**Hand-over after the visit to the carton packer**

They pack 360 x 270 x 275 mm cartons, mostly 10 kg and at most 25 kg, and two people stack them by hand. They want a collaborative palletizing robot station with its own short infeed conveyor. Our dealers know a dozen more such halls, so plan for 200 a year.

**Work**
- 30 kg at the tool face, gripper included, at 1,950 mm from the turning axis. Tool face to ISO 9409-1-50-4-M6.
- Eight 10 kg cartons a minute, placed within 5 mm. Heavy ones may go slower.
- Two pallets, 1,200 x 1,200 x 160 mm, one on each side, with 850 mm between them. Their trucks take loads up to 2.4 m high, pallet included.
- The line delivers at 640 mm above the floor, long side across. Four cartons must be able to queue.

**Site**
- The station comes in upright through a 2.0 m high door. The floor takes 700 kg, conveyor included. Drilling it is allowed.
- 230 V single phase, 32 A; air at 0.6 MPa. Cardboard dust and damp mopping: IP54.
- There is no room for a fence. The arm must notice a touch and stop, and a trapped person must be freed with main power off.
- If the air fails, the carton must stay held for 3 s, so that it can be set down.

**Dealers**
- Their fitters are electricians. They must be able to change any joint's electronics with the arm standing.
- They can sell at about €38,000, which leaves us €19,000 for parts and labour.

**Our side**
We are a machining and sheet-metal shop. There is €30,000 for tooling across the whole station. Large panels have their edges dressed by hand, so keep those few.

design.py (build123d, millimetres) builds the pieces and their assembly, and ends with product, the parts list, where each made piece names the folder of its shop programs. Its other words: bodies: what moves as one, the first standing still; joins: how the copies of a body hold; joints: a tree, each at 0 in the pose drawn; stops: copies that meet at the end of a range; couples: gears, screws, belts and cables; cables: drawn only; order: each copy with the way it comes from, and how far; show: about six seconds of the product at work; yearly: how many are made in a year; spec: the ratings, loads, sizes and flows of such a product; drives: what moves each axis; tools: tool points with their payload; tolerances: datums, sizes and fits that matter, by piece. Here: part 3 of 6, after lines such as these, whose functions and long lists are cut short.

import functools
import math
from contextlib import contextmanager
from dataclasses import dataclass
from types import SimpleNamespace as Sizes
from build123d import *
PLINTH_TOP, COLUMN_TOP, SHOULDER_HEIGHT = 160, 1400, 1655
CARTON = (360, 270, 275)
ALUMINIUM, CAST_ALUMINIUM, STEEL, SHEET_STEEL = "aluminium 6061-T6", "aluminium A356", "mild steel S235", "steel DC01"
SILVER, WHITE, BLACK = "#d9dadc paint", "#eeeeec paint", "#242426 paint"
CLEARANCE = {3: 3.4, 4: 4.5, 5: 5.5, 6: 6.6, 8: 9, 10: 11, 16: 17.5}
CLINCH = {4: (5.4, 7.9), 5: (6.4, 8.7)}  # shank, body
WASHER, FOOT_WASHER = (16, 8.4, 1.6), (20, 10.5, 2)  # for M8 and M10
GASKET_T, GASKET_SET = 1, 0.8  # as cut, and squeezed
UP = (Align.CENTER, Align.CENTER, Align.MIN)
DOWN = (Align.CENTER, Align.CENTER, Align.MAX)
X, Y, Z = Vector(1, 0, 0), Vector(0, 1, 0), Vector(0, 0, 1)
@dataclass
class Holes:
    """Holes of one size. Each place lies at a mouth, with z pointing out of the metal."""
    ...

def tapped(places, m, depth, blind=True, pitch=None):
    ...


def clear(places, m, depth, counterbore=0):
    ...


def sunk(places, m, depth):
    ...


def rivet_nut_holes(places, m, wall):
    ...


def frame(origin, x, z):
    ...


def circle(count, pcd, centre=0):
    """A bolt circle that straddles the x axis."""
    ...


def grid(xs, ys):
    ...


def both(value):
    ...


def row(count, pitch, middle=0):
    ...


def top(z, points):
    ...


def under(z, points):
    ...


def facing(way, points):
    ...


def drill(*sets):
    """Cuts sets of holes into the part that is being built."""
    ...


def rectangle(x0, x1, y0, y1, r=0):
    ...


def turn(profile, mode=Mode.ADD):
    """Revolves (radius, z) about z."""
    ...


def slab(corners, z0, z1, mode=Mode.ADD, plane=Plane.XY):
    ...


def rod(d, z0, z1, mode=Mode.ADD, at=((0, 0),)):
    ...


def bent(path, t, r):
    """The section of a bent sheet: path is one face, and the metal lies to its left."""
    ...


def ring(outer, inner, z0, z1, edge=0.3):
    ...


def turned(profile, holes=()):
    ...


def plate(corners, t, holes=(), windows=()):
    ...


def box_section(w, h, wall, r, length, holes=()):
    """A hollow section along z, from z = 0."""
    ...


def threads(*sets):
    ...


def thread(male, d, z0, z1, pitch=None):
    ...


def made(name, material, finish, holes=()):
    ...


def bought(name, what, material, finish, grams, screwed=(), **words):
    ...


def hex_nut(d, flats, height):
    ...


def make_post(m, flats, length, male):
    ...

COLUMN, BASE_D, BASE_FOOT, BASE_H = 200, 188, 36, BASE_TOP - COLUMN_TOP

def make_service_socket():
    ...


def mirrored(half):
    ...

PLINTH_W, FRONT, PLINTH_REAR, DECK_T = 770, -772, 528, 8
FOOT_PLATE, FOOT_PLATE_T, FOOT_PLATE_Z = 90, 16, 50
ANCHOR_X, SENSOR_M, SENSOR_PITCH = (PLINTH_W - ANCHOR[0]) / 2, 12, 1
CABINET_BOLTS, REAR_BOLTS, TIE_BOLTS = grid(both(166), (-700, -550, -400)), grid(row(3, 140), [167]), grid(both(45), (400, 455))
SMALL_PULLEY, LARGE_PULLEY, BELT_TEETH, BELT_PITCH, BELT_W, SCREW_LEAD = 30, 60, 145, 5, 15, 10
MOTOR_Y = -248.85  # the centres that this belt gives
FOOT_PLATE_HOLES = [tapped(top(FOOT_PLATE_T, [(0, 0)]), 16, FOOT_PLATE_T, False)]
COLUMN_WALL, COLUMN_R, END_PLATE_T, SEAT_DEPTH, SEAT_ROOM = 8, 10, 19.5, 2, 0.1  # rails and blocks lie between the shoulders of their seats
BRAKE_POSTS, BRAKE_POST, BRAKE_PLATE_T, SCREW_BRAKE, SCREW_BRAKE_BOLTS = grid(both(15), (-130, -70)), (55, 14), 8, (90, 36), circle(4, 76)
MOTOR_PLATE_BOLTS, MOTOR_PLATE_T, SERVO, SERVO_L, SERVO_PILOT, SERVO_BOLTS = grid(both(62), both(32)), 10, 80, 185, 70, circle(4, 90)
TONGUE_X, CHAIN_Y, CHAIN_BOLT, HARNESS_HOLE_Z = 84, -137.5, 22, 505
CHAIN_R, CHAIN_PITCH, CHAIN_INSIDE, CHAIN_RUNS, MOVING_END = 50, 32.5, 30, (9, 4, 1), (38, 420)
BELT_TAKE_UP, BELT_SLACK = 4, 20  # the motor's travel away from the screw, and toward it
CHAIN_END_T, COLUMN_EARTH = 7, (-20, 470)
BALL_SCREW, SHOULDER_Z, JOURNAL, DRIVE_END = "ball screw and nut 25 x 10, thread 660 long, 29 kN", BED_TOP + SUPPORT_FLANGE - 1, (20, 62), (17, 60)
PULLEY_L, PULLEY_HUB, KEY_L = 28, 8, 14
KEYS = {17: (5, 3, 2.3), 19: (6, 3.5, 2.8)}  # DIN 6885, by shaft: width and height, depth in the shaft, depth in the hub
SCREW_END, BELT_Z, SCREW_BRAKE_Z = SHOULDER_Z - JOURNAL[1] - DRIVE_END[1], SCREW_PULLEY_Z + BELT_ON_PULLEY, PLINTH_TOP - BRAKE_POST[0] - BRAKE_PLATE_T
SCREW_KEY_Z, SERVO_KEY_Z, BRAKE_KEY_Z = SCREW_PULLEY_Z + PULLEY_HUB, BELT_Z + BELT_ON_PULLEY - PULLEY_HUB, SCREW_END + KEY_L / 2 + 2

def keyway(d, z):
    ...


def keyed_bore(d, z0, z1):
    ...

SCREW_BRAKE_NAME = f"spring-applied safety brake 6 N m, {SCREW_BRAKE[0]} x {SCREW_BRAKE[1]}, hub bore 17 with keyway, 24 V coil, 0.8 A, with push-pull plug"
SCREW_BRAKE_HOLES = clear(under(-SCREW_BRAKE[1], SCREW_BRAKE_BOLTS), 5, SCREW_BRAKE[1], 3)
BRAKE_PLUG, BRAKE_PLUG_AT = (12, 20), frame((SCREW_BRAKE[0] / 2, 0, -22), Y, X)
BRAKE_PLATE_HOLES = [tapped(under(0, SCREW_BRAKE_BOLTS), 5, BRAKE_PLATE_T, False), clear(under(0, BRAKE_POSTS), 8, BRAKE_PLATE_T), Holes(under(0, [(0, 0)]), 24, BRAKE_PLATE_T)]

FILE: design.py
@made("Brake plate", STEEL, "blackened steel", BRAKE_PLATE_HOLES)
def make_brake_plate():
    """An arm whose posts stand inside the belt's loop. Its screws are tightened with the brake closed, which centres it."""
    r, (x, y), edge = SCREW_BRAKE[0] / 2 + 2, BRAKE_POSTS[0], 14
    with BuildPart() as part:
        rod(2 * r, 0, BRAKE_PLATE_T)
        slab(rectangle(*both(edge - x), y - edge, 0, 10), 0, BRAKE_PLATE_T)
        fillet([e for e in part.edges().filter_by(Axis.Z) if -r < e.center().Y < -r / 2], 20)
        drill(*BRAKE_PLATE_HOLES)
    return part.part


@bought("Brake post", f"hexagon standoff M8 x {BRAKE_POST[0]}, male and female", "steel", "zinc steel", 60, thread(True, 8, 0, -BRAKE_POST[1]) + thread(False, 8, BRAKE_POST[0], BRAKE_POST[0] - 20))
def make_brake_post():
    return make_post(8, 13, *BRAKE_POST)


@bought("Screw brake", SCREW_BRAKE_NAME, "steel", "zinc steel", 1150)
def make_screw_brake():
    r, h = SCREW_BRAKE[0] / 2, SCREW_BRAKE[1]
    with BuildPart() as part:
        turn([(15, 0), (r, 0), (r, -h, 1), (15, -h), (15, -10.2), (31, -10.2), (31, -3.8), (15, -3.8)])
        with Locations(BRAKE_PLUG_AT):
            rod(BRAKE_PLUG[0], -1, BRAKE_PLUG[1])
        drill(SCREW_BRAKE_HOLES)
    return part.part


@bought("Screw brake disc", SCREW_BRAKE_NAME, "friction lining on steel", "brown", 110)
def make_screw_brake_disc():
    with BuildPart() as part:
        rod(60, -10, -4)
        rod(28, SCREW_END - SCREW_BRAKE_Z, -1)
        keyed_bore(DRIVE_END[0], SCREW_END - SCREW_BRAKE_Z, -1)
    return part.part


MOTOR_PLATE_HOLES = [
    tapped(top(MOTOR_PLATE_T, SERVO_BOLTS), 6, MOTOR_PLATE_T, False), tapped(top(MOTOR_PLATE_T, MOTOR_PLATE_BOLTS), 8, MOTOR_PLATE_T, False),
    Holes(top(MOTOR_PLATE_T, [(0, 0)]), SERVO_PILOT + 0.4, MOTOR_PLATE_T)]


@made("Motor plate", STEEL, "blackened steel", MOTOR_PLATE_HOLES)
def make_motor_plate():
    return plate(rectangle(*both(78), -49 - BELT_TAKE_UP, 49 + BELT_SLACK, 6), MOTOR_PLATE_T, MOTOR_PLATE_HOLES)


LIFT_SERVO, SERVO_SHAFT = "AC servo motor 80 frame, 1 kW, 3.18 N m, 9.5 N m peak, 3000 rpm, with 24 V brake of 4 N m and absolute encoder", (19, 35)
SERVO_HOLES = clear(top(10, SERVO_BOLTS), 6, 10)


@bought("Lift servo", LIFT_SERVO, "aluminium and steel", "black paint", 4000)
def make_lift_servo():
    with BuildPart() as part:
        slab(rectangle(*both(SERVO / 2), *both(SERVO / 2), 4), 0, SERVO_L - 25)
        rod(22, 10, SERVO_L, Mode.SUBTRACT, circle(4, 98))
        rod(64, 0, SERVO_L)
        rod(SERVO_PILOT, -3, 0)
        rod(SERVO_SHAFT[0] + 0.6, -3, 60, Mode.SUBTRACT)
        drill(SERVO_HOLES)
    return part.part


@bought("Lift servo shaft", LIFT_SERVO, "steel", "bright steel", 210)
def make_lift_servo_shaft():
    with BuildPart() as part:
        turn([(0, -SERVO_SHAFT[1]), (SERVO_SHAFT[0] / 2, -SERVO_SHAFT[1], 0.5), (SERVO_SHAFT[0] / 2, 59.7), (0, 59.7)])
        keyway(SERVO_SHAFT[0], SERVO_KEY_Z - PLINTH_TOP)
    return part.part


KEY_NAMES = {DRIVE_END[0]: "Key", SERVO_SHAFT[0]: "Servo key"}
for d, name in KEY_NAMES.items():
    bought(name, f"parallel key DIN 6885 B {KEYS[d][0]} x {KEYS[d][0]} x {KEY_L}", "steel C45", "bright steel", KEYS[d][0] - 2)


def make_key(d):
    width, depth, _ = KEYS[d]
    return plate(rectangle(-depth, width - depth, *both(width / 2)), KEY_L)


def pulley_screw(bore):
    """It bears on the key."""
    width, depth, _ = KEYS[bore]
    return tapped(facing(X, [(bore / 2 + width - depth + 6, 0, PULLEY_HUB / 2)]), 5, 6, False)


def pulley(teeth, bore):
    r = teeth * BELT_PITCH / math.tau - 0.57
    with BuildPart() as part:
        rod(2 * r, PULLEY_HUB, PULLEY_L)
        rod(3.3, PULLEY_HUB, PULLEY_L, Mode.SUBTRACT, [polar(r - 0.5, 360 * k / teeth) for k in range(teeth)])
        for z in (PULLEY_HUB, PULLEY_L - 1):
            rod(2 * r + 5, z, z + 1)
        rod(bore + 16, 0, PULLEY_HUB)
        keyed_bore(bore, 0, PULLEY_L)
        drill(pulley_screw(bore))
    return part.part


@bought("Motor pulley", "timing pulley HTD 5M, 30 teeth, 15 mm belt, bore 19, keyway", "aluminium 6061", "aluminium", 85, threads(pulley_screw(SERVO_SHAFT[0])))
def make_motor_pulley():
    return pulley(SMALL_PULLEY, SERVO_SHAFT[0])


@bought("Screw pulley", "timing pulley HTD 5M, 60 teeth, 15 mm belt, bore 17, keyway", "aluminium 6061", "aluminium", 370, threads(pulley_screw(DRIVE_END[0])))
def make_screw_pulley():
    return pulley(LARGE_PULLEY, DRIVE_END[0])


BELT_R = [teeth * BELT_PITCH / math.tau for teeth in (LARGE_PULLEY, SMALL_PULLEY)]
BELT_LEAN = math.asin((BELT_R[0] - BELT_R[1]) / -MOTOR_Y)


def on_belt(s, out):
    """The point s along half of the belt from behind the screw, and so far outside its pitch line. The motor lies toward +x."""
    wrap, run = BELT_R[0] * (math.pi / 2 + BELT_LEAN), -MOTOR_Y * math.cos(BELT_LEAN)
    along = min(max(s - wrap, 0), run)
    r = BELT_R[s > wrap + run]
    angle = math.pi - min(s, wrap) / BELT_R[0] - max(s - wrap - run, 0) / BELT_R[1]
    x, y = (-MOTOR_Y, 0) if s > wrap + run else (along * math.cos(BELT_LEAN), -along * math.sin(BELT_LEAN))
    return x + (r + out) * math.cos(angle), y + (r + out) * math.sin(angle)


@bought("Timing belt", f"timing belt round-tooth 5 mm, 15 wide, endless, {BELT_TEETH * BELT_PITCH} long, {BELT_TEETH} teeth", "rubber", "black rubber", 37)
def make_timing_belt():
    def band(out):
        (x0, y0), (x1, y1) = (polar(r + out, 90 - math.degrees(BELT_LEAN)) for r in BELT_R)
        with BuildSketch() as sketch:
            Circle(BELT_R[0] + out)
            Polygon((x0, -y0), (x1 - MOTOR_Y, -y1), (x1 - MOTOR_Y, y1), (x0, y0), align=None)
            with Locations((-MOTOR_Y, 0)):
                Circle(BELT_R[1] + out)
        return sketch.sketch

    half = [on_belt(k * BELT_PITCH, -1.07) for k in range(BELT_TEETH // 2 + 1)]
    with BuildPart() as part:
        extrude(band(1.2), BELT_W / 2, both=True)
        extrude(band(-0.57), BELT_W / 2, both=True, mode=Mode.SUBTRACT)
        rod(3, *both(BELT_W / 2), at=half + [(x, -y) for x, y in half[1:]])
    return part.part


CHAIN_END_DEPTH = -COLUMN / 2 - CHAIN_Y
CHAIN_END_HOLES = clear(top(CHAIN_END_T, grid(both(CHAIN_BOLT), [0])), 5, CHAIN_END_T)


CHAIN_OUTSIDE, CHEEK_H, CHAIN_END_L, CHAIN_TURN = (36, 40), 24, 30, 180 / (CHAIN_RUNS[1] + 1)
CHEEK_REACH = CHEEK_H / 2 + 0.25
CHAIN_END_PIN = frame((0, -CHAIN_END_L / 2 - CHEEK_REACH, CHAIN_END_DEPTH), Y, Z)
CHAIN_PINS = [Location()]
for k in range(1, sum(CHAIN_RUNS)):
    CHAIN_PINS.append(CHAIN_PINS[-1] * Location((CHAIN_PITCH, 0, 0), (0, 0, CHAIN_TURN * (k >= CHAIN_RUNS[0]))))
DRAG_CHAIN = (f"drag chain {CHAIN_INSIDE} x {CHAIN_INSIDE} inside, bend radius {CHAIN_R}, {sum(CHAIN_RUNS)} links with snap-open crossbars, "
              f"{sum(CHAIN_RUNS) * CHAIN_PITCH:g} long, and two end brackets with strain relief")


def cheeks(pin):
    """They reach from their pin toward +x, and lap those of the next link."""
    t = (CHAIN_OUTSIDE[1] - CHAIN_INSIDE) / 4
    for z in (CHAIN_INSIDE / 2, -CHAIN_OUTSIDE[1] / 2):
        slab(rectangle(0, CHEEK_REACH, *both(CHEEK_H / 2)), z, z + t, plane=Plane(pin))
        with Locations(pin):
            rod(CHEEK_H, z, z + t)


def chain_link():
    with BuildPart() as part:
        slab(rectangle(*both(CHAIN_OUTSIDE[0] / 2), *both(CHAIN_OUTSIDE[1] / 2), 2), CHEEK_REACH, CHAIN_PITCH - CHEEK_REACH, plane=Plane.YZ)
        slab(rectangle(*both(CHAIN_INSIDE / 2), *both(CHAIN_INSIDE / 2)), 0, CHAIN_PITCH, Mode.SUBTRACT, Plane.YZ)
        cheeks(Location())
        cheeks(frame((CHAIN_PITCH, 0, 0), -X, -Z))
    return part.part


@bought("Drag chain", DRAG_CHAIN, "PA6-GF30", "black plastic", 180)
def make_drag_chain():
    """Its links snap onto each other and onto both ends, and roll with the lift."""
    one = chain_link()
    with BuildPart() as part, Locations(*CHAIN_PINS):
        add(one)
    return part.part


@bought("Chain end", DRAG_CHAIN, "PA6-GF30", "black plastic", 50)
def make_chain_end():
    with BuildPart() as part:
        slab(rectangle(*both(CHAIN_BOLT + 6), *both(CHAIN_END_L / 2), 3), 0, CHAIN_END_T)
        slab(rectangle(*both(CHAIN_INSIDE / 2 + 2), *both(CHAIN_END_L / 2)), 0, CHAIN_END_DEPTH + CHAIN_OUTSIDE[1] / 2)
        slab(rectangle(*both(CHAIN_INSIDE / 2), *both(CHAIN_END_L / 2)), *row(2, CHAIN_INSIDE, CHAIN_END_DEPTH), Mode.SUBTRACT)
        cheeks(CHAIN_END_PIN)
        drill(CHAIN_END_HOLES)
    return part.part


# ================================================================ cabinet
# Welded from sheet. The pieces are drawn where they stand on the plinth.
SHEET, BEND_R, HALF, FRONT_R, FRONT_RETURN, CABINET_REAR = 2, 2, 200, 15, 28, 148
LEDGE_Z, HOOD_TOP, DECK_TOP, DECK_SEAM = 1004, 1316, 1046, -266
SIDE_FRONT, INSIDE = FRONT + FRONT_RETURN, HALF - SHEET
SLOPE = [(SIDE_FRONT, LEDGE_Z), (-490, HOOD_TOP)]
HOOD_BACK = [(-380, HOOD_TOP), (-380, 1118), (-296, DECK_TOP)]
FOOT_FLANGE, NARROW_FLANGE, REAR_FLANGE, FLANGE_STEP, COLUMN_GAP = 45, 24, 28, -345, 2
FOOT_SEAL_T = FOOT_WASHER[2]  # a washer under each foot screw sets the squeeze
CABINET_FOOT = PLINTH_TOP + FOOT_SEAL_T
REAR_AT, REAR_OPENING, REAR_COVER_BOLTS = frame((0, CABINET_REAR, 590), -X, Y), (300, 680), grid(both(165), row(5, 177.5)) + grid([0], both(355))  # to the lift
DOOR_Y, DOOR_Z, DOOR_GAP, DOOR_DEPTH, SEAL_T, LAND = (-708, -105), (197, 1011), 3, 16, 4, 22
OPENING_Y, OPENING_Z = ((low - DOOR_GAP, high + DOOR_GAP) for low, high in (DOOR_Y, DOOR_Z))
HINGE_Y, HINGE_Z, HINGE, HINGE_BOLTS = DOOR_Y[1] + DOOR_GAP / 2, (310, 895), (65, 52, 5), grid([22], both(15))
LOCK_Y, LOCK_Z, LOCK_D, LOCK_FLATS, CAM_T = -658, (298, 788), 19, 16, 5
GRILLE, GRILLE_CUT, GRILLE_BOLTS, FAN_BOLTS = (165, 170, 8), 125, grid(both(73), both(75)), grid(both(52.5), both(52.5))
ISOLATOR_BOLTS, BUTTON_D, BUTTON_HOLE, PANEL_THREAD = grid(both(24), both(24)), 22, 22.3, 20
CONSOLE, SCREEN_V, BUTTON_V = (360, 368, 3, 22), 30, -148
SCREEN, SCREEN_LAP = (336, 264, 41), (10, 19)  # a 15 inch open frame round a module of 326.5 x 253.5, its glass flush with the plate; its flange beside and above it
BUTTONS, STOP_BUTTON = grid(row(4, 54, 19), [BUTTON_V]), (-125, BUTTON_V)
CONSOLE_STUDS, BEACONS = grid(row(3, 140), row(2, SCREEN[1] + 22, SCREEN_V)), grid(both(160), [-435])
CONSOLE_FACE = frame(Vector(0, *SLOPE[0]) / 2 + Vector(0, *SLOPE[1]) / 2, X, X.cross(Vector(0, *SLOPE[1]) - Vector(0, *SLOPE[0])))
ISOLATOR_AT, FAN_AT = frame((0, FRONT, 739), X, -Y), frame((0, FRONT, 301), X, -Y)

# The right wall and all that it carries
RIGHT_WALL = frame((HALF, 0, 0), Y, X)
OUTLET_AT, MAINS_AT, CONVEYOR_SOCKET_AT, AIR_BULKHEAD_AT = (RIGHT_WALL * Pos(y, z) for y, z in ((-475, 1110), (-620, 260), (-470, 260), (-205, 830)))
REGULATOR_AT, VALVE_AT, AIR_BOLTS = RIGHT_WALL * Pos(20, 830), RIGHT_WALL * Pos(-85, 830), grid(both(21), [30])
RECEIVER_AT, RECEIVER, RECEIVER_BOLTS = RIGHT_WALL * Pos(-130, 540), (160, 540), grid((-70, 190), both(95))
BATTERY_AT, BATTERY_LEADS_AT, BATTERY, BATTERY_BOLTS = RIGHT_WALL * Pos(-545, 400), RIGHT_WALL * Pos(-545, 335), (150, 150, 110), grid(both(50), both(88))
MOUNTING_PLATE, STANDOFF, STANDOFF_SPOTS = (460, 625, 4), (8.7, 14), grid(both(215), both(297))
PLATE_AT = frame((HALF - STANDOFF[1] - MOUNTING_PLATE[2], -455, 672), -Y, -X)
EARTH_STUD_AT, DOOR_EARTH_AT = RIGHT_WALL * Pos(-680, 300), frame((-HALF, -150, 420), -Y, -X)


def on(place, points, z=0):
    return [place * Pos(x, y, z) for x, y in points]


WALL_MOUTHS = on(REGULATOR_AT, AIR_BOLTS) + on(VALVE_AT, AIR_BOLTS) + on(RECEIVER_AT, RECEIVER_BOLTS) + on(BATTERY_AT, BATTERY_BOLTS)


def pierce(places, d):
    return Holes(places, d, SHEET)


def cut_out(place, corners):
    slab(corners, -SHEET - 1, 1, Mode.SUBTRACT, Plane(place))


def vent(place):
    cut_out(place, rectangle(*both(GRILLE_CUT / 2), *both(GRILLE_CUT / 2), 2))
    drill(pierce(on(place, GRILLE_BOLTS), CLINCH[4][0]))


def hinge_leaf(z, on_door):
    return frame((-HALF, HINGE_Y, z), -Y if on_door else Y, -X)


@made("Cabinet front", SHEET_STEEL, WHITE)
def make_cabinet_front():
    with BuildPart() as part:
        slab(bent([(-HALF, SIDE_FRONT), (-HALF, FRONT), (HALF, FRONT), (HALF, SIDE_FRONT)], SHEET, FRONT_R - SHEET), CABINET_FOOT, LEDGE_Z)
        vent(FAN_AT)
        drill(pierce([ISOLATOR_AT], 12), pierce(on(ISOLATOR_AT, ISOLATOR_BOLTS), CLEARANCE[4]))
    return part.part


def foot_holes(side):
    return clear(top(CABINET_FOOT + SHEET, [(x, y) for x, y in CABINET_BOLTS if x * side > 0]), 8, SHEET)


def cabinet_side(side):
    bend, out = CABINET_FOOT + BEND_R + SHEET, BEND_R + SHEET
    profile = [(SIDE_FRONT, bend), SLOPE[0], (*SLOPE[1], out), (*HOOD_BACK[0], out), *((*p, BEND_R) for p in HOOD_BACK[1:]), (CABINET_REAR, DECK_TOP, out), (CABINET_REAR, bend)]
    foot = [(side * HALF, bend + SHEET), (side * HALF, CABINET_FOOT), (side * (HALF - FOOT_FLANGE), CABINET_FOOT)]
    with BuildPart() as part:
        slab(profile, *sorted((side * INSIDE, side * HALF)), plane=Plane.YZ)
        slab(bent(foot[::-side], SHEET, BEND_R), -CABINET_REAR, -SIDE_FRONT, plane=Plane.XZ)
        slab(rectangle(0, side * (HALF - NARROW_FLANGE), FLANGE_STEP, 2 * CABINET_REAR, 3), CABINET_FOOT, bend, Mode.SUBTRACT)  # room for the lift's bed
        drill(foot_holes(side))
    return part.part


@made("Cabinet left side", SHEET_STEEL, WHITE)
def make_cabinet_left_side():
    with BuildPart() as part:
        add(cabinet_side(-1))
        cut_out(frame((-INSIDE, 0, 0), Y, X), rectangle(*OPENING_Y, *OPENING_Z, 2))
        drill(pierce([p for z in HINGE_Z for p in on(hinge_leaf(z, False), HINGE_BOLTS)], CLINCH[5][0]))
    return part.part


STANDOFFS = [place * Rot(180, 0, 0) for place in on(PLATE_AT, STANDOFF_SPOTS, -MOUNTING_PLATE[2] - STANDOFF[1])]


@made("Cabinet right side", SHEET_STEEL, WHITE)
def make_cabinet_right_side():
    with BuildPart() as part:
        add(cabinet_side(1))
        vent(OUTLET_AT)
        drill(pierce([MAINS_AT, CONVEYOR_SOCKET_AT, AIR_BULKHEAD_AT], PANEL_THREAD + 0.3), pierce(STANDOFFS, STANDOFF[0]), pierce([EARTH_STUD_AT], 6))
        drill(pierce(WALL_MOUTHS, CLINCH[5][0]), pierce([REGULATOR_AT, VALVE_AT], 8), pierce([BATTERY_LEADS_AT], 12))
    return part.part


def screen_window(play):
    return rectangle(*both(SCREEN[0] / 2 + play), *row(2, SCREEN[1] + 2 * play, SCREEN_V), 2)


SCREEN_FLANGE_OUTLINE = rectangle(*both(SCREEN[0] / 2 + SCREEN_LAP[0]), *row(2, SCREEN[1] + 2 * SCREEN_LAP[1], SCREEN_V), 2)


@made("Cabinet hood", SHEET_STEEL, WHITE)
def make_cabinet_hood():
    with BuildPart() as part:
        slab(bent([(FRONT + SHEET, LEDGE_Z), *SLOPE, *HOOD_BACK, (DECK_SEAM, DECK_TOP)][::-1], SHEET, BEND_R), *both(INSIDE), plane=Plane.YZ)
        fillet(part.edges().filter_by(Axis.Z).group_by(Axis.Y)[0], FRONT_R - SHEET)
        cut_out(CONSOLE_FACE, screen_window(1))
        drill(pierce(on(CONSOLE_FACE, [STOP_BUTTON, *BUTTONS]), BUTTON_HOLE), pierce(on(CONSOLE_FACE, CONSOLE_STUDS), 5), pierce(top(HOOD_TOP, BEACONS), PANEL_THREAD + 0.3))
    return part.part


REAR_HOLES = clear(top(CABINET_FOOT + SHEET, REAR_BOLTS), 8, SHEET)
REAR_WINDOW = rectangle(*both(REAR_OPENING[0] / 2), *both(REAR_OPENING[1] / 2), 12)


@made("Cabinet back", SHEET_STEEL, WHITE)
def make_cabinet_back():
    path = [(CABINET_REAR + REAR_FLANGE, CABINET_FOOT + SHEET), (CABINET_REAR, CABINET_FOOT + SHEET), (CABINET_REAR, DECK_TOP), (DECK_SEAM, DECK_TOP)]
    with BuildPart() as part:
        slab(bent(path, SHEET, BEND_R), *both(INSIDE), plane=Plane.YZ)
        cut_out(Pos(0, 0, DECK_TOP), rectangle(*both(COLUMN / 2 + COLUMN_GAP), *both(COLUMN / 2 + COLUMN_GAP), COLUMN_R))
        cut_out(REAR_AT, REAR_WINDOW)
        for side in both(1):  # notches for the flanges of the sides
            slab(rectangle(side * (HALF - NARROW_FLANGE - 1), side * HALF, 0, 2 * CABINET_REAR), PLINTH_TOP, CABINET_FOOT + BEND_R + SHEET + 0.5, Mode.SUBTRACT)
        drill(REAR_HOLES, pierce(on(REAR_AT, REAR_COVER_BOLTS), CLINCH[5][0]))
    return part.part

REAR_COVER_OUTLINE = rectangle(*both(REAR_OPENING[0] / 2 + 26), *both(REAR_OPENING[1] / 2 + 26), 8)
REAR_COVER_HOLES = clear(top(SHEET, REAR_COVER_BOLTS), 5, SHEET)


@made("Rear cover", SHEET_STEEL, WHITE)
def make_rear_cover():
    return plate(REAR_COVER_OUTLINE, SHEET, [REAR_COVER_HOLES])


@made("Rear gasket", "rubber EPDM", "black rubber")
def make_rear_gasket():
    return plate(REAR_COVER_OUTLINE, GASKET_T, [clear(top(GASKET_T, REAR_COVER_BOLTS), 5, GASKET_T)], [REAR_WINDOW])


@bought("Foot seal", "self-adhesive foam strip 12 x 3, EPDM, laid as a frame", "foam", "black rubber", 18)
def make_foot_seal():
    """The cabinet's foot squeezes it from 3 to 2"""
    rear = CABINET_REAR + 8.5
    return plate(rectangle(*both(HALF), FRONT, rear, FRONT_R), FOOT_SEAL_T, windows=[rectangle(*both(HALF - 12), FRONT + 12, rear - 12, 3)])


@bought("Column wiper", "self-adhesive wiper strip 12 x 4, felt, laid as a frame", "felt", "black rubber", 12)
def make_column_wiper():
    return plate(rectangle(*both(COLUMN / 2 + 12), *both(COLUMN / 2 + 12), 3), SEAL_T, windows=[rectangle(*both(COLUMN / 2), *both(COLUMN / 2), COLUMN_R)])


# Angles behind the opening carry the seal, and are welded shut at the corners
JAMB_DEPTH = DOOR_DEPTH + SEAL_T
JAMB_L, SILL_L = OPENING_Z[1] - OPENING_Z[0] + 2 * SHEET, OPENING_Y[1] - OPENING_Y[0] - 2 * LAND


def door_angle(length):
    """x points into the cabinet, y into the opening."""
    with BuildPart() as part:
        slab(bent([(0, -SHEET), (JAMB_DEPTH, -SHEET), (JAMB_DEPTH, LAND)], SHEET, BEND_R), *both(length / 2))
    return part.part


@made("Door jamb", SHEET_STEEL, WHITE)
def make_door_jamb():
    return door_angle(JAMB_L)


@made("Door sill", SHEET_STEEL, WHITE)
def make_door_sill():
    with BuildPart() as part:
        add(door_angle(SILL_L))
        slab(rectangle(0, JAMB_DEPTH - SHEET - BEND_R - 0.5, -SHEET, 0), *both(SILL_L / 2 + LAND))  # it reaches to the jambs
    return part.part


@bought("Door seal", "self-adhesive foam strip 12 x 6, soft EPDM, 10 kPa, laid as a frame", "foam", "black rubber", 35)
def make_door_seal():
    """The door's rim squeezes it from 6 to 4, with 60 N in all."""
    outer, inner = (rectangle(OPENING_Y[0] + inset, OPENING_Y[1] - inset, OPENING_Z[0] + inset, OPENING_Z[1] - inset, 3) for inset in (2.2, 14.2))
    return plate(outer, SEAL_T, windows=[inner])


DOOR_FACE = frame((-HALF, sum(DOOR_Y) / 2, sum(DOOR_Z) / 2), -Y, -X)
LOCKS = [frame((-HALF, LOCK_Y, z), -Y, -X) for z in LOCK_Z]


@made("Door", SHEET_STEEL, WHITE)
def make_door():
    """A pan; z = 0 is its outer face. The reliefs at its corners are welded shut and ground"""
    w, h, corner = (DOOR_Y[1] - DOOR_Y[0]) / 2, (DOOR_Z[1] - DOOR_Z[0]) / 2, BEND_R + SHEET
    with BuildPart() as part:
        for half, other, short, plane in ((w, h, 0, Plane.XZ), (h, w, SHEET + 0.4, Plane.YZ)):
            slab(bent([(half, -DOOR_DEPTH), (half, 0), (-half, 0), (-half, -DOOR_DEPTH)], SHEET, BEND_R), *both(other - corner - 1), plane=plane)
            for side in both(1):  # the rims meet, so that the seal is pressed all round
                slab(rectangle(side * (half - SHEET), side * half, -DOOR_DEPTH, -corner - 1), *both(other - short), plane=plane)
        slab(rectangle(*both(w - corner), *both(h - corner - 1)), -SHEET, 0)
        drill(pierce([DOOR_FACE.inverse() * p for z in HINGE_Z for p in on(hinge_leaf(z, True), HINGE_BOLTS)], CLINCH[5][0]), pierce([DOOR_FACE.inverse() * DOOR_EARTH_AT], 6))
        with BuildSketch(), Locations(*(DOOR_FACE.inverse() * lock for lock in LOCKS)):
            Circle(LOCK_D / 2 + 0.1)
            for y in both(LOCK_FLATS / 2 + 2.1):
                with Locations((0, y)):
                    Rectangle(LOCK_D, 4, mode=Mode.SUBTRACT)
        extrude(amount=-SHEET, mode=Mode.SUBTRACT)
    return part.part


HINGE_NAME, KNUCKLE, HINGE_PIN_Z = f"surface hinge {HINGE[0]} x {HINGE[1]}, zinc die-cast, 180 degrees, steel pin", 12, 7
HINGE_HOLES = sunk(top(HINGE[2], HINGE_BOLTS), 5, HINGE[2])


def leaf(knuckles, pin):
    with BuildPart() as part:
        slab(rectangle(KNUCKLE / 2 + 0.5, HINGE[0] / 2, *both(HINGE[1] / 2), 3), 0, HINGE[2])
        for y0, y1 in knuckles:
            slab([(0, 1), (KNUCKLE, 1), (KNUCKLE, HINGE[2]), (2, HINGE_PIN_Z + KNUCKLE / 2 - 0.5), (0, HINGE_PIN_Z)], y0, y1, plane=Plane.XZ)
        with Locations(frame((0, 0, HINGE_PIN_Z), X, Y)):
            for y0, y1 in knuckles:
                rod(KNUCKLE, y0, y1)
            rod(6 if pin else 6.1, *both(HINGE[1] / 2), Mode.ADD if pin else Mode.SUBTRACT)
        drill(HINGE_HOLES)
    return part.part


@bought("Hinge frame leaf", HINGE_NAME, "zinc", "chrome", 65)
def make_hinge_frame_leaf():
    return leaf([(-HINGE[1] / 2, -13.1), (13.1, HINGE[1] / 2)], True)


@bought("Hinge door leaf", HINGE_NAME, "zinc", "chrome", 50)
def make_hinge_door_leaf():
    return leaf([both(13)], False)


LOCK_NAME, LOCK_GRIP = "cam lock 19 x 22, cam 45, quarter turn, double bit", JAMB_DEPTH + SHEET


@bought("Lock barrel", LOCK_NAME, "zinc", "chrome", 28, thread(True, LOCK_D, 0, 0.2 - LOCK_GRIP, 1))
def make_lock_barrel():
    with BuildPart() as part:
        rod(LOCK_D, 0.2 - LOCK_GRIP, 0)
        slab(rectangle(*both(LOCK_D), *both(LOCK_FLATS / 2)), -LOCK_GRIP, 0, Mode.INTERSECT)
        turn([(0, 0), (14, 0), (14, 6, 1.5), (0, 6)])
        rod(11.2, -LOCK_GRIP, 6, Mode.SUBTRACT)
        rod(16, 1, 6, Mode.SUBTRACT)
    return part.part


@bought("Lock plug", LOCK_NAME, "zinc", "chrome", 14, thread(False, 5, -LOCK_GRIP - CAM_T, 10 - LOCK_GRIP))
def make_lock_plug():
    with BuildPart() as part:
        turn([(0, -LOCK_GRIP), (5.5, -LOCK_GRIP), (5.5, 1.1), (7.5, 1.1), (7.5, 2), (0, 2)])
        slab(rectangle(*both(1.5), *both(6)), 2, 5.5)
        slab(rectangle(*both(3.5), *both(3.5)), 0.1 - LOCK_GRIP - CAM_T, -LOCK_GRIP)
        rod(5, -LOCK_GRIP - CAM_T, 10 - LOCK_GRIP, Mode.SUBTRACT)
    return part.part


@bought("Lock cam", LOCK_NAME, "steel", "zinc steel", 52)
def make_lock_cam():
    """Its ramps rise 4, twice the seal's squeeze, and draw the door in."""
    with BuildPart() as part:
        add(plate(rectangle(-9, 45, *both(16), 4), CAM_T, windows=[rectangle(*both(3.5), *both(3.5))]))
        for side in both(1):
            slab([(side * 4, CAM_T), (side * 16, CAM_T - 4), (side * 16, CAM_T)], 12, 45, Mode.SUBTRACT, Plane.YZ)
    return part.part


@bought("Lock nut", "panel nut M19 x 1", "steel", "zinc steel", 4, thread(False, LOCK_D, 0, 3, 1))
def make_lock_nut():
    return hex_nut(LOCK_D, 22, 3)


@bought("Panel nut", "panel nut M20 x 1.5", "brass", "nickel", 5, thread(False, PANEL_THREAD, 0, 6, 1.5))
def make_panel_nut():
    return hex_nut(PANEL_THREAD, 26, 6)


# ---------------------------------------------------------------- console and front
CONSOLE_STUD_HOLES = Holes(top(CONSOLE[2], CONSOLE_STUDS), 4, CONSOLE[2])


@made("Console plate", "aluminium 5052-H32", "#3d3d40 paint")
def make_console_plate():
    w, h, t, r = CONSOLE
    return plate(rectangle(*both(w / 2), *both(h / 2), r), t, [Holes(top(t, [STOP_BUTTON, *BUTTONS]), BUTTON_HOLE, t), CONSOLE_STUD_HOLES], [screen_window(0.5)])


@made("Console gasket", "rubber EPDM", "black rubber")
def make_console_gasket():
    """Between plate and hood"""
    w, h, _, r = CONSOLE
    holes = [Holes(top(GASKET_T, [STOP_BUTTON, *BUTTONS]), BUTTON_HOLE, GASKET_T), clear(top(GASKET_T, CONSOLE_STUDS), 4, GASKET_T)]
    return plate(rectangle(*both(w / 2), *both(h / 2), r), GASKET_T, holes, [screen_window(1)])


@made("Screen gasket", "rubber EPDM", "black rubber")
def make_screen_gasket():
    """Between the hood and the screen's flange"""
    return plate(SCREEN_FLANGE_OUTLINE, GASKET_T, [clear(top(GASKET_T, CONSOLE_STUDS), 4, GASKET_T)], [screen_window(1)])


def make_stud(m, length):
    return turned([(0, 0), (m / 2, 0), (m / 2, length, 0.12 * m), (0, length)])


def make_standoff():
    return ring(STANDOFF[0], 6, 0, STANDOFF[1], 0.1)


SCREEN_BACK, SCREEN_FLANGE = CONSOLE[2] + GASKET_SET - SCREEN[2], -SHEET - GASKET_SET
SCREEN_HOLES = clear(under(SCREEN_FLANGE - SHEET, CONSOLE_STUDS), 4, SHEET)


@bought("Touch screen", "15 inch open-frame touch panel, {} x {} x {}, picture 304 x 228, with mounting flange, 24 V, 25 W".format(*SCREEN), "glass and aluminium", "#3d3d40 plastic", 3100)
def make_touch_screen():
    with BuildPart() as part:
        slab(screen_window(0), SCREEN_BACK, SCREEN_BACK + SCREEN[2])
        slab(SCREEN_FLANGE_OUTLINE, SCREEN_FLANGE - SHEET, SCREEN_FLANGE)
        drill(SCREEN_HOLES)
    return part.part


STOP_NAME, BUTTON_NAME, CONTACTS_DEPTH = "emergency stop mushroom button for a 22 mm hole, head 40, turn to release, two NC contacts", "push button 22 mm, momentary, flush, 1 NO, steel bezel", 44
BUTTON_THREAD = thread(True, BUTTON_D, -1, -14, 1.5)


@bought("Stop button", STOP_NAME, "PA6", "#d81e22 plastic", 30, BUTTON_THREAD)
def make_stop_button():
    with BuildPart() as part:
        turn([(0, -14), (BUTTON_D / 2, -14), (BUTTON_D / 2, 0), (14.75, 0), (14.75, 11, 1), (10, 11), (10, 20), (20, 20, 1), (20, 39), (0, 39)])
        fillet(part.edges().sort_by(Axis.Z)[-1], 9)
    return part.part


@bought("Push button", BUTTON_NAME, "stainless steel 304", "#d6d6d6 plastic", 22, BUTTON_THREAD)
def make_push_button():
    return turned([(0, -14), (BUTTON_D / 2, -14), (BUTTON_D / 2, 0), (14.75, 0), (14.75, 11, 2), (11.5, 11), (11.5, 9), (11, 9), (11, 11, 0.5), (0, 11)])


def make_contacts():
    """The fixing ring with its contact blocks; z = 0 lies behind the panel."""
    with BuildPart() as part:
        rod(29, 0, 10)
        slab(rectangle(*both(15), *both(20), 1), 10, CONTACTS_DEPTH)
        rod(BUTTON_D, 0, 10, Mode.SUBTRACT)
        rod(5.5, CONTACTS_DEPTH - 2, CONTACTS_DEPTH, Mode.SUBTRACT, grid(both(8), both(14)))
    return part.part


for name, what in (("Stop contacts", STOP_NAME), ("Button contacts", BUTTON_NAME)):
    bought(name, what, "PA6", "black plastic", 30, thread(False, BUTTON_D, 0, 10, 1.5))
BEACON_NAME, BEACON_BASE = "LED signal beacon 50 mm, three colours, 24 V, 2 W, M20 stud", 22


@bought("Beacon base", BEACON_NAME, "PC", "black plastic", 40, thread(True, PANEL_THREAD, 0, -10, 1.5))
def make_beacon_base():
    return turned([(0, -10), (PANEL_THREAD / 2, -10), (PANEL_THREAD / 2, 0), (25, 0), (25, BEACON_BASE, 1), (0, BEACON_BASE)])


@bought("Beacon dome", BEACON_NAME, "PC", "#f4f4f0 plastic", 20)
def make_beacon_dome():
    with BuildPart() as part:
        rod(48, 0, 32)
        fillet(part.edges().sort_by(Axis.Z)[-1], 14)
    return part.part


ISOLATOR_NAME, ISOLATOR_DEPTH = "main switch 32 A, 2 positions 0-1, 2-pole, lockable, plate 64 x 64", 50
ISOLATOR_HOLES, ISOLATOR_THREADS = clear(top(6, ISOLATOR_BOLTS), 4, 6, 4.2), tapped(top(-SHEET, ISOLATOR_BOLTS), 4, 10)


@bought("Isolator plate", ISOLATOR_NAME, "PA6", "#f2cf16 plastic", 20)
def make_isolator_plate():
    return plate(rectangle(*both(32), *both(32), 3), 6, [ISOLATOR_HOLES, Holes(top(6, [(0, 0)]), 8.2, 6)])


@bought("Isolator knob", ISOLATOR_NAME, "PA6", "#d81e22 plastic", 25)
def make_isolator_knob():
    with BuildPart() as part:
        turn([(0, -20), (4, -20), (4, 6.1), (26, 6.1), (26, 30, 2), (0, 30)])
        slab(rectangle(*both(7), *both(25), 4), 20, 42)
    return part.part


@bought("Isolator body", ISOLATOR_NAME, "PA6", "grey plastic", 190, threads(ISOLATOR_THREADS))
def make_isolator_body():
    with BuildPart() as part:
        slab(rectangle(*both(29), *both(29), 2), -ISOLATOR_DEPTH, -SHEET)
        rod(8.1, -20.1, 0, Mode.SUBTRACT)
        drill(ISOLATOR_THREADS)
    return part.part


GRILLE_SPIGOT, FAN_T = 16, 38
GRILLE_HOLES, FAN_THREADS = clear(top(GRILLE[2], GRILLE_BOLTS), 4, GRILLE[2], 4.5), tapped(under(-GRILLE_SPIGOT, FAN_BOLTS), 4, 13.5)
FAN_HOLES = clear(under(-FAN_T, FAN_BOLTS), 4, FAN_T)


@bought("Filter grille", "louvred filter grille 165 x 170 for a 120 mm fan, with mat, IP54", "ABS", "#55575a plastic", 170, threads(FAN_THREADS))
def make_filter_grille():
    w, h, t = GRILLE
    with BuildPart() as part:
        slab(rectangle(*both(w / 2), *both(h / 2), 3), 0, t)
        slab(rectangle(*both(GRILLE_CUT / 2 - 0.5), *both(GRILLE_CUT / 2 - 0.5), 2), -GRILLE_SPIGOT, 0)
        for y in row(17, 9):
            slab([(y - 4, t), (y + 1.5, t), (y + 4, 1), (y - 1, 1)], *both(66), Mode.SUBTRACT, Plane.YZ)
        rod(116, -GRILLE_SPIGOT, 2, Mode.SUBTRACT)
        drill(GRILLE_HOLES, FAN_THREADS)
    return part.part


@bought("Fan", "axial fan 120 x 120 x 38, 24 V, 7 W, 190 m3/h, with finger guard", "PBT", "black plastic", 290)
def make_fan():
    with BuildPart() as part:
        slab(rectangle(*both(60), *both(60), 6), -FAN_T, 0)
        rod(116, -FAN_T, 0, Mode.SUBTRACT)
        rod(50, -FAN_T, -2)
        for angle in range(0, 360, 72):
            with Locations(Rot(0, 0, angle) * Location((38, 0, -FAN_T / 2), (40, 0, 0))):
                Box(32, 30, 1.5)
        for angle in both(45):
            with Locations(Location((0, 0, -FAN_T), (0, 0, angle))):
                Box(118, 4, 3, align=UP)
        drill(FAN_HOLES)
    return part.part


@bought("Mains inlet", "M23 power panel plug, L, N and PE, 32 A, 250 V, M20 x 1.5 thread", "brass", "nickel", 90, thread(True, PANEL_THREAD, 0, -10, 1.5))
def make_mains_inlet():
    return turned([(0, -10), (PANEL_THREAD / 2, -10), (PANEL_THREAD / 2, 0), (16, 0), (16, 5, 1), (13, 5), (13, 30, 1), (10, 30), (10, 12), (0, 12)])


@bought("Conveyor socket", "M23 power panel socket with its plug, L, N, PE and five signals, 16 A, 250 V, M20 x 1.5 thread", "brass", "nickel", 75, thread(True, PANEL_THREAD, 0, -8, 1.5))
def make_conveyor_socket():
    return make_service_socket()


@bought("Air bulkhead", "push-in bulkhead union, 8 mm hose, M20 x 1.5", "brass", "nickel", 45, thread(True, PANEL_THREAD, 0, -16, 1.5))
def make_air_bulkhead():
    return turned([(4.1, -16), (PANEL_THREAD / 2, -16), (PANEL_THREAD / 2, 0), (13, 0), (13, 6, 1), (8, 6), (8, 12, 1), (4.1, 12)])


AIR_HOLES, AIR_PORT_Z = clear(top(4, AIR_BOLTS), 5, 4), 40


def air_unit():
    """A block on a bracket, with a push-in port at each side."""
    slab(rectangle(*both(28), -20, 38, 3), 0, 4)
    slab(rectangle(*both(22), *both(20), 3), 4, 48)
    with Locations(frame((0, 0, AIR_PORT_Z), Y, X)):
        rod(14, *both(32))
        rod(8.2, *both(32), Mode.SUBTRACT)
    drill(AIR_HOLES)


@bought("Air regulator", "filter regulator G1/4 with gauge and pressure switch, 0.05 to 0.85 MPa, 1500 L/min", "aluminium", "grey paint", 380)
def make_air_regulator():
    with BuildPart() as part:
        air_unit()
        rod(40, 48, 62)
        with Locations(frame((0, 0, 35), X, Y)):
            rod(26, -115, -20)
            rod(26, 20, 60)
    return part.part


# Should the shop's air fail, the non-return valve shuts, and the receiver feeds the ejectors for 4 s from 0.6 MPa, while the arm sets its carton down.
# With the hand held to 250 mm/s that is too short from midway between conveyor and stack: a larger receiver has to be worked out.
RECEIVER_HOLES, RECEIVER_Z, RECEIVER_PORT = clear(top(3, RECEIVER_BOLTS), 5, 3), RECEIVER[0] / 2 + 8, 220


@bought("Air receiver", "air receiver 10 L, 1 MPa, on two feet, with drain, and with shut-off cock and non-return valve at its inlet", "stainless steel 304", "stainless steel", 4600)
def make_air_receiver():
    d, length = RECEIVER
    with BuildPart() as part:
        with Locations(frame((0, 0, RECEIVER_Z), Y, X)):
            rod(d, *both(length / 2))
        fillet(part.edges().filter_by(GeomType.CIRCLE), 45)
        with Locations(frame((0, 0, RECEIVER_Z), Y, X)):  # inlet
            rod(22, -length / 2 - 45, 0)
            rod(14, -length / 2 - 60, 0)
        with Locations(frame((RECEIVER_PORT, 0, RECEIVER_Z), X, Y)):  # outlet above, drain below
            rod(14, *both(d / 2 + 20))
        for x in {x for x, _ in RECEIVER_BOLTS}:
            slab(rectangle(*row(2, 30, x), *both(107), 3), 0, 3)
            slab(rectangle(*row(2, 30, x), *both(45)), 0, 30)
        drill(RECEIVER_HOLES)
    return part.part


# Should the mains fail or be switched off, it feeds controller, screen and release supply, 111 W in all: half of its 82 Wh lasts 22 minutes.
BATTERY_HOLES = clear(top(4, BATTERY_BOLTS), 5, 4)


@bought("Battery", "battery unit 24 V, 3.4 Ah, 6 A, with charger, fuse and start button, off after 20 minutes, case IP54 with a gasket under its foot", "ABS", "grey plastic", 3800)
def make_battery():
    w, h, depth = BATTERY
    with BuildPart() as part:
        slab(rectangle(*both(w / 2), *both(h / 2 + 25), 3), 0, 4)
        slab(rectangle(*both(w / 2), *both(h / 2), 4), 0, depth)
        drill(BATTERY_HOLES)
    return part.part


@bought("Air valve", "pneumatic solenoid valve 3/2, G1/4, 24 V DC, 3 W, open at rest", "aluminium", "aluminium", 260)
def make_air_valve():
    with BuildPart() as part:
        air_unit()
        slab(rectangle(*both(11), *both(14), 2), 48, 80)
    return part.part


# ---------------------------------------------------------------- controls
# On the mounting plate: x runs toward the front, y is up. Each unit: x, row, width, height, depth.
RAIL_ROWS, DIN_L, DIN_H, DIN_BOLTS = (227, 75), 420, 7.5, row(3, 170)
DIN_HOLES = clear(top(1, grid(DIN_BOLTS, [0])), 4, 1)
RAIL_UNITS = {
    "Controller": ((-120, 0, 130, 100, 90), "motion controller with safety processor, CAN FD and EtherCAT, 24 V, 30 W", "#3a3d42", 900),
    "IO module": ((5, 0, 110, 100, 70), "I/O module, 16 inputs and 16 outputs, 24 V, and one input 4 to 20 mA", "light grey", 300),
    "Safety relay": ((88, 0, 45, 100, 110), "two-channel safety relay with delayed contacts, PL d, 24 V", "yellow", 320),
    "Control supply": ((148, 0, 63, 100, 113), "rail power supply 230 V to 24 V, 240 W, 10 A", "#5a78a8", 1000),
    "Release supply": ((195, 0, 25, 90, 100), "rail converter 24 V to 72 V, 50 W, 0.7 A, with blocking diode", "#5a78a8", 200),
    "Bus block": ((-140, 1, 100, 96, 90), "DC bus distributor with an electronic 40 A breaker (80 A for 2 s), earth fault trip and 40 A brake chopper, 72 V, minus earthed", "grey", 1100),
    "Lift breaker": ((-69, 1, 36, 86, 74), "circuit breaker 2-pole, C 10 A, 230 V", "white", 230),
    "Second contactor": ((-21, 1, 55, 86, 92), "contactor 2-pole, 40 A, 230 V, 24 V coil, mirror contact", "light grey", 480),
    "First contactor": ((37, 1, 55, 86, 92), "contactor 2-pole, 40 A, 230 V, 24 V coil, mirror contact", "light grey", 480),
    "Terminals": ((108, 1, 82, 60, 50), "row of ten rail terminals, 10 mm2, 57 A, with a 4 A fuse and earth terminals that bond the rail", "grey", 160),
    "Breaker": ((170, 1, 36, 86, 74), "circuit breaker 2-pole, C 32 A, 230 V", "white", 230),
}
PLATE_UNITS = {
    "Bus supply": (((-72, -166), (112, -166)), (178, 258, 64), "enclosed power supply 230 V to 72 V, 3 kW, 42 A, parallel operation, with fan and mains filter", "aluminium", 3800),
    "Lift drive": (((-195, -122),), (55, 170, 150), "servo drive 230 V, 1 kW, 6 A, 18 A peak, safe torque off, brake chopper 380 V, 8 A for an outside resistor, 24 V input for its logic and its 2 A brake output", "#3a3d42 plastic", 1500),
}


def unit_holes(size):
    return clear(top(2, grid(both(size[0] / 2 - 10), both(size[1] / 2 + 7))), 4, 2)


MOUNTING_HOLES = [
    clear(top(0, STANDOFF_SPOTS), 6, MOUNTING_PLATE[2]),
    tapped(top(0, grid(DIN_BOLTS, RAIL_ROWS)) + [Pos(x, y, -2) * p for spots, size, *_ in PLATE_UNITS.values() for x, y in spots for p in unit_holes(size).places], 4, MOUNTING_PLATE[2], False)]


@made("Mounting plate", STEEL, "zinc steel", MOUNTING_HOLES)
def make_mounting_plate():
    w, h, t = MOUNTING_PLATE
    with BuildPart() as part:
        slab(rectangle(*both(w / 2), *both(h / 2), 5), -t, 0)
        drill(*MOUNTING_HOLES)
    return part.part


@bought("DIN rail", f"top-hat rail 35 x 7.5, EN 60715, {DIN_L} long", "steel", "zinc steel", 125)
def make_din_rail():
    with BuildPart() as part:
        slab(mirrored([(13.5, 0), (13.5, DIN_H - 1), (17.5, DIN_H - 1), (17.5, DIN_H), (12.5, DIN_H), (12.5, 1)]), *both(DIN_L / 2), plane=Plane.YZ)
        drill(DIN_HOLES)
    return part.part


def make_rail_unit(name):
    """A case with a ledge of screw terminals above and below, and two catches for the rail."""
    _, _, w, h, depth = RAIL_UNITS[name][0]
    ledge = 0.8 * depth
    with BuildPart() as part:
        slab(mirrored([(17.6, DIN_H), (17.6, DIN_H - 1.05), (17, DIN_H - 1.05), (17.6, 4), (h / 2, 4), (h / 2, ledge), (h / 2 - 16, ledge), (h / 2 - 16, depth)]), *both(w / 2), plane=Plane.YZ)
        rod(5, ledge - 3, ledge, Mode.SUBTRACT, grid(row(w // 16, 14), both(h / 2 - 8)))
    return part.part


def make_plate_unit(name):
    w, h, depth = size = PLATE_UNITS[name][1]
    with BuildPart() as part:
        slab(rectangle(*both(w / 2), *both(h / 2 + 14), 2), 0, 2)
        slab(rectangle(*both(w / 2), *both(h / 2)), 0, depth)
        with Locations(*top(depth, grid(row(w // 24, 16), [-h / 5]))):  # vents
            Box(5, h / 3, 2, align=DOWN, mode=Mode.SUBTRACT)
        drill(unit_holes(size))
    return part.part


for name, (_, what, colour, grams) in RAIL_UNITS.items():
    bought(name, what, "PC", f"{colour} plastic", grams)
for name, (_, _, what, finish, grams) in PLATE_UNITS.items():
    bought(name, what, "aluminium", finish, grams)

# ================================================================ conveyor
GREY, GREEN = "#d8d9db paint", "#8fd694 paint"
CONVEYOR_Y, CONVEYOR_L, CONVEYOR_X, CONVEYOR_TOP = 1700, 1800, 240, 630
RAIL_TUBE, LEG_TUBE, LEG_Y, BRACE_Z, UPPER_BRACE_Z = (100, 50, 3, 5), (70, 50, 3, 5), 685, 225, 490  # height, width, wall, corner; the upper brace, under the pick point
SIDE_Z, GUIDE_X = CONVEYOR_TOP - RAIL_TUBE[0] / 2, CONVEYOR_X - RAIL_TUBE[1] / 2
# The welded frame holds its width to 3 either way. The drive's side is the datum; the other stands off by a nominal shim, and takes 0 to 6
SHIM = (50, 75, 3)
SIDES_X = (-CONVEYOR_X, CONVEYOR_X + SHIM[2])
LEG_FOOT = FOOT_PLATE_Z + FOOT_PLATE_T
ROLLER_D, ROLLER_Z, ROLLERS, SPINDLE = 60, 610, row(20, 90), (12, 10)
HEAD_D, HEAD_X, HEAD_END, RIB_PITCH, RIBS, GROOVE, BELT_BACK = 43, -187, -163, 2.34, 3, (0.6, 1.9, 40), 1.5  # PJ, ISO 9982: a groove's floor, depth and angle
BELT_X = row(2, 2 * RIBS * RIB_PITCH, HEAD_X)
GUIDE_T, GUIDE_Z, GUIDE_BOLTS, GUIDE_BOLT_Z = 3, (540, 715), row(7, 270), 558
ROLLER_RAIL_T, ROLLER_RAIL_Z, SPINDLE_PLAY = 5, (545, 622), 0.5  # the play is at each end
LANE_HALF = GUIDE_X - GUIDE_T
ROLLER_HALF = LANE_HALF - ROLLER_RAIL_T
COVER_L, COVER_X, COVER_Z = CONVEYOR_L - 10, -167, (545, 637)  # over the belts, and 3 under the top of the rollers, so that the whole lane is free
PICK_LANE, FUNNEL, FUNNEL_BOLTS, FUNNEL_Z = CARTON[0] + 8, (-850, -590, -410), (-820, -620), 680  # for a carton that comes broadside on: its start, its throat and its tip
TIE_W, TIE_T, TIE_SLOTS = 130, 4, both(45)  # from the plinth to the front brace
END_STOP_BOLTS, END_STOP_Z, END_STOP_FLANGE, END_STOP_LIP, PHOTOCELL_Z = (672, 697), (660, 715), 42, 22, 682
GUARD_Y, GUARD_Z, GUARD_DEPTH, GUARD_R, GUARD_BOLTS = (2400, 2575), (330, 635), 130, 8, (400, 590)
DRIVE_AT = frame((-CONVEYOR_X - RAIL_TUBE[1] / 2, sum(GUARD_Y) / 2, 465), -Y, -X)
BRACKET_SHEET, BRACKET_FIX, BRACKET_FLANGE, GEAR_MOTOR_BOLTS, GEAR_SHAFT = 3, grid(both(55), [SIDE_Z - DRIVE_AT.position.Z]), 32, circle(4, 104), (15, 38)

CONVEYOR_SIDE_HOLES = [
    rivet_nut_holes(facing(-Y, [(GUIDE_BOLT_Z - SIDE_Z, -RAIL_TUBE[1] / 2, y + CONVEYOR_L / 2) for y in GUIDE_BOLTS]), 6, RAIL_TUBE[2]),
    rivet_nut_holes(facing(Y, [(0, RAIL_TUBE[1] / 2, CONVEYOR_Y + CONVEYOR_L / 2 - DRIVE_AT.position.Y + x) for x, _ in BRACKET_FIX]), 6, RAIL_TUBE[2])]


@made("Conveyor side", STEEL, GREY, CONVEYOR_SIDE_HOLES)
def make_conveyor_side():
    return box_section(*RAIL_TUBE, CONVEYOR_L, CONVEYOR_SIDE_HOLES)


LEG_L, LONG_BRACE_L, CROSS_BRACE_L = CONVEYOR_TOP - RAIL_TUBE[0] - LEG_FOOT, 2 * LEG_Y - LEG_TUBE[0], 2 * GUIDE_X + SHIM[2]


@made("Conveyor leg", STEEL, GREY)
def make_conveyor_leg():
    return box_section(*LEG_TUBE, LEG_L)


@made("Conveyor long brace", STEEL, GREY)
def make_conveyor_long_brace():
    return box_section(*LEG_TUBE, LONG_BRACE_L)


@made("Conveyor cross brace", STEEL, GREY)
def make_conveyor_cross_brace():
    return box_section(*LEG_TUBE, CROSS_BRACE_L)


FRONT_BRACE_HOLES = rivet_nut_holes(facing(Y, [(0, LEG_TUBE[1] / 2, GUIDE_X + x) for x in TIE_SLOTS]), 8, LEG_TUBE[2])


@made("Conveyor front brace", STEEL, GREY)
def make_conveyor_front_brace():
    return box_section(*LEG_TUBE, CROSS_BRACE_L, [FRONT_BRACE_HOLES])


TIE_START, TIE_END, TIE_HOLES = TIE_BOLTS[0][1] - 18, CONVEYOR_Y - LEG_Y - LEG_TUBE[1] / 2, clear(top(PLINTH_TOP + TIE_T, TIE_BOLTS), 8, TIE_T)


@made("Conveyor tie", STEEL, BLACK)
def make_conveyor_tie():
    """It keeps the pick point in its place when the cartons strike the stop. Its slots let the conveyor be levelled."""
    with BuildPart() as part:
        slab(bent([(TIE_START, PLINTH_TOP), (TIE_END, PLINTH_TOP), (TIE_END, BRACE_Z + 30)], TIE_T, TIE_T), *both(TIE_W / 2), plane=Plane.YZ)
        with BuildSketch(Plane.XZ.offset(-TIE_END)), Locations(*grid(TIE_SLOTS, [BRACE_Z])):
            SlotCenterToCenter(20, CLEARANCE[8], 90)
        extrude(amount=TIE_T, mode=Mode.SUBTRACT)
        drill(TIE_HOLES)
    return part.part


@made("Leg plate", STEEL, GREY, FOOT_PLATE_HOLES)
def make_leg_plate():
    return plate(rectangle(*both(LEG_TUBE[0] / 2), *both(LEG_TUBE[1] / 2), LEG_TUBE[3]), FOOT_PLATE_T, FOOT_PLATE_HOLES)


@bought("Tube plug", "ribbed plug for 100 x 50 x 3 tube", "LDPE", "#d8d9db plastic", 28)
def make_tube_plug():
    h, w, wall, r = RAIL_TUBE
    with BuildPart() as part:
        slab(rectangle(*both(h / 2), *both(w / 2), r), 0, 4)
        slab(rectangle(*both(h / 2 - wall - 1), *both(w / 2 - wall - 1), r - wall), -14, 0)
        for z in row(3, 4, -8):
            slab(rectangle(*both(h / 2 - wall), *both(w / 2 - wall), r - wall), z, z + 1)
        slab(rectangle(*both(h / 2 - 2 * wall), *both(w / 2 - 2 * wall), 2), -14, 0, Mode.SUBTRACT)
    return part.part


END_STOP_Y = END_STOP_FLANGE - 14 - CONVEYOR_L / 2
SIDE_SENSOR_SPOT = (-720, 654)  # between two rollers, and under the far pick guide; the near guide has the hole too, so that both are alike
GUIDE_HOLES = [
    clear(top(GUIDE_T, grid(GUIDE_BOLTS, [GUIDE_BOLT_Z])), 6, GUIDE_T), Holes(top(GUIDE_T, grid([END_STOP_Y], END_STOP_BOLTS) + grid(FUNNEL_BOLTS, [FUNNEL_Z])), CLINCH[5][0], GUIDE_T),
    Holes(top(GUIDE_T, [SIDE_SENSOR_SPOT]), SENSOR_M + 1, GUIDE_T)]


@made("Conveyor guide", STEEL, GREEN, GUIDE_HOLES)
def make_conveyor_guide():
    return plate(rectangle(*both(CONVEYOR_L / 2), *GUIDE_Z, 5), GUIDE_T, GUIDE_HOLES)


@made("Roller rail", STEEL, GREEN)
def make_roller_rail():
    """The spindles lie in its notches by their flats. With the belt cover off, any one roller is lifted at its far end and drawn out of its belts."""
    (low, high), floor, half = ROLLER_RAIL_Z, ROLLER_Z - SPINDLE[0] / 2, SPINDLE[1] / 2 + 0.2
    notch = mirrored([(half, floor), (half, high - 4), (half + 2, high)])
    with BuildPart() as part:
        slab(rectangle(*both(CONVEYOR_L / 2), low, high, 5), 0, ROLLER_RAIL_T)
        with BuildSketch(), Locations(*grid(ROLLERS, [0])):
            Polygon(*notch, align=None)
        extrude(amount=ROLLER_RAIL_T, mode=Mode.SUBTRACT)
        drill(clear(top(ROLLER_RAIL_T, grid(GUIDE_BOLTS, [GUIDE_BOLT_Z])), 6, ROLLER_RAIL_T))
    return part.part


@bought("Shim pack", "pack of slotted shims {} x {} for M6, leaves of 0.5 and 1, {} thick".format(*SHIM), "steel", "zinc steel", 84)
def make_shim_pack():
    """It is pushed up from below and hooked over its screw, which is the origin."""
    (w, h, t), below = SHIM, GUIDE_Z[0] - GUIDE_BOLT_Z
    with BuildPart() as part:
        slab(rectangle(*both(w / 2), below, below + h, 3), 0, t)
        slab(rectangle(-w / 2, 0, *both(CLEARANCE[6] / 2)), 0, t, Mode.SUBTRACT)
        rod(CLEARANCE[6], 0, t, Mode.SUBTRACT)
    return part.part


ROLLER_NAME = "conveyor roller 60 mm, PVC sleeve, head 43 with nine PJ grooves, ball bearings, fixed spindle 12 with flats"


def vees(count, middle, short=0):
    """The profile of grooves along z, as (radius, z); the ribs of a belt stop short of their floor."""
    floor, depth, angle = GROOVE
    flank = math.tan(math.radians(angle / 2))
    corners = [(HEAD_D / 2, floor / 2 + depth * flank), (HEAD_D / 2 - depth + short, floor / 2 + short * flank)]
    return [(r, z + side * half) for z in row(count, RIB_PITCH, middle) for side in both(1) for r, half in corners[::-side]]
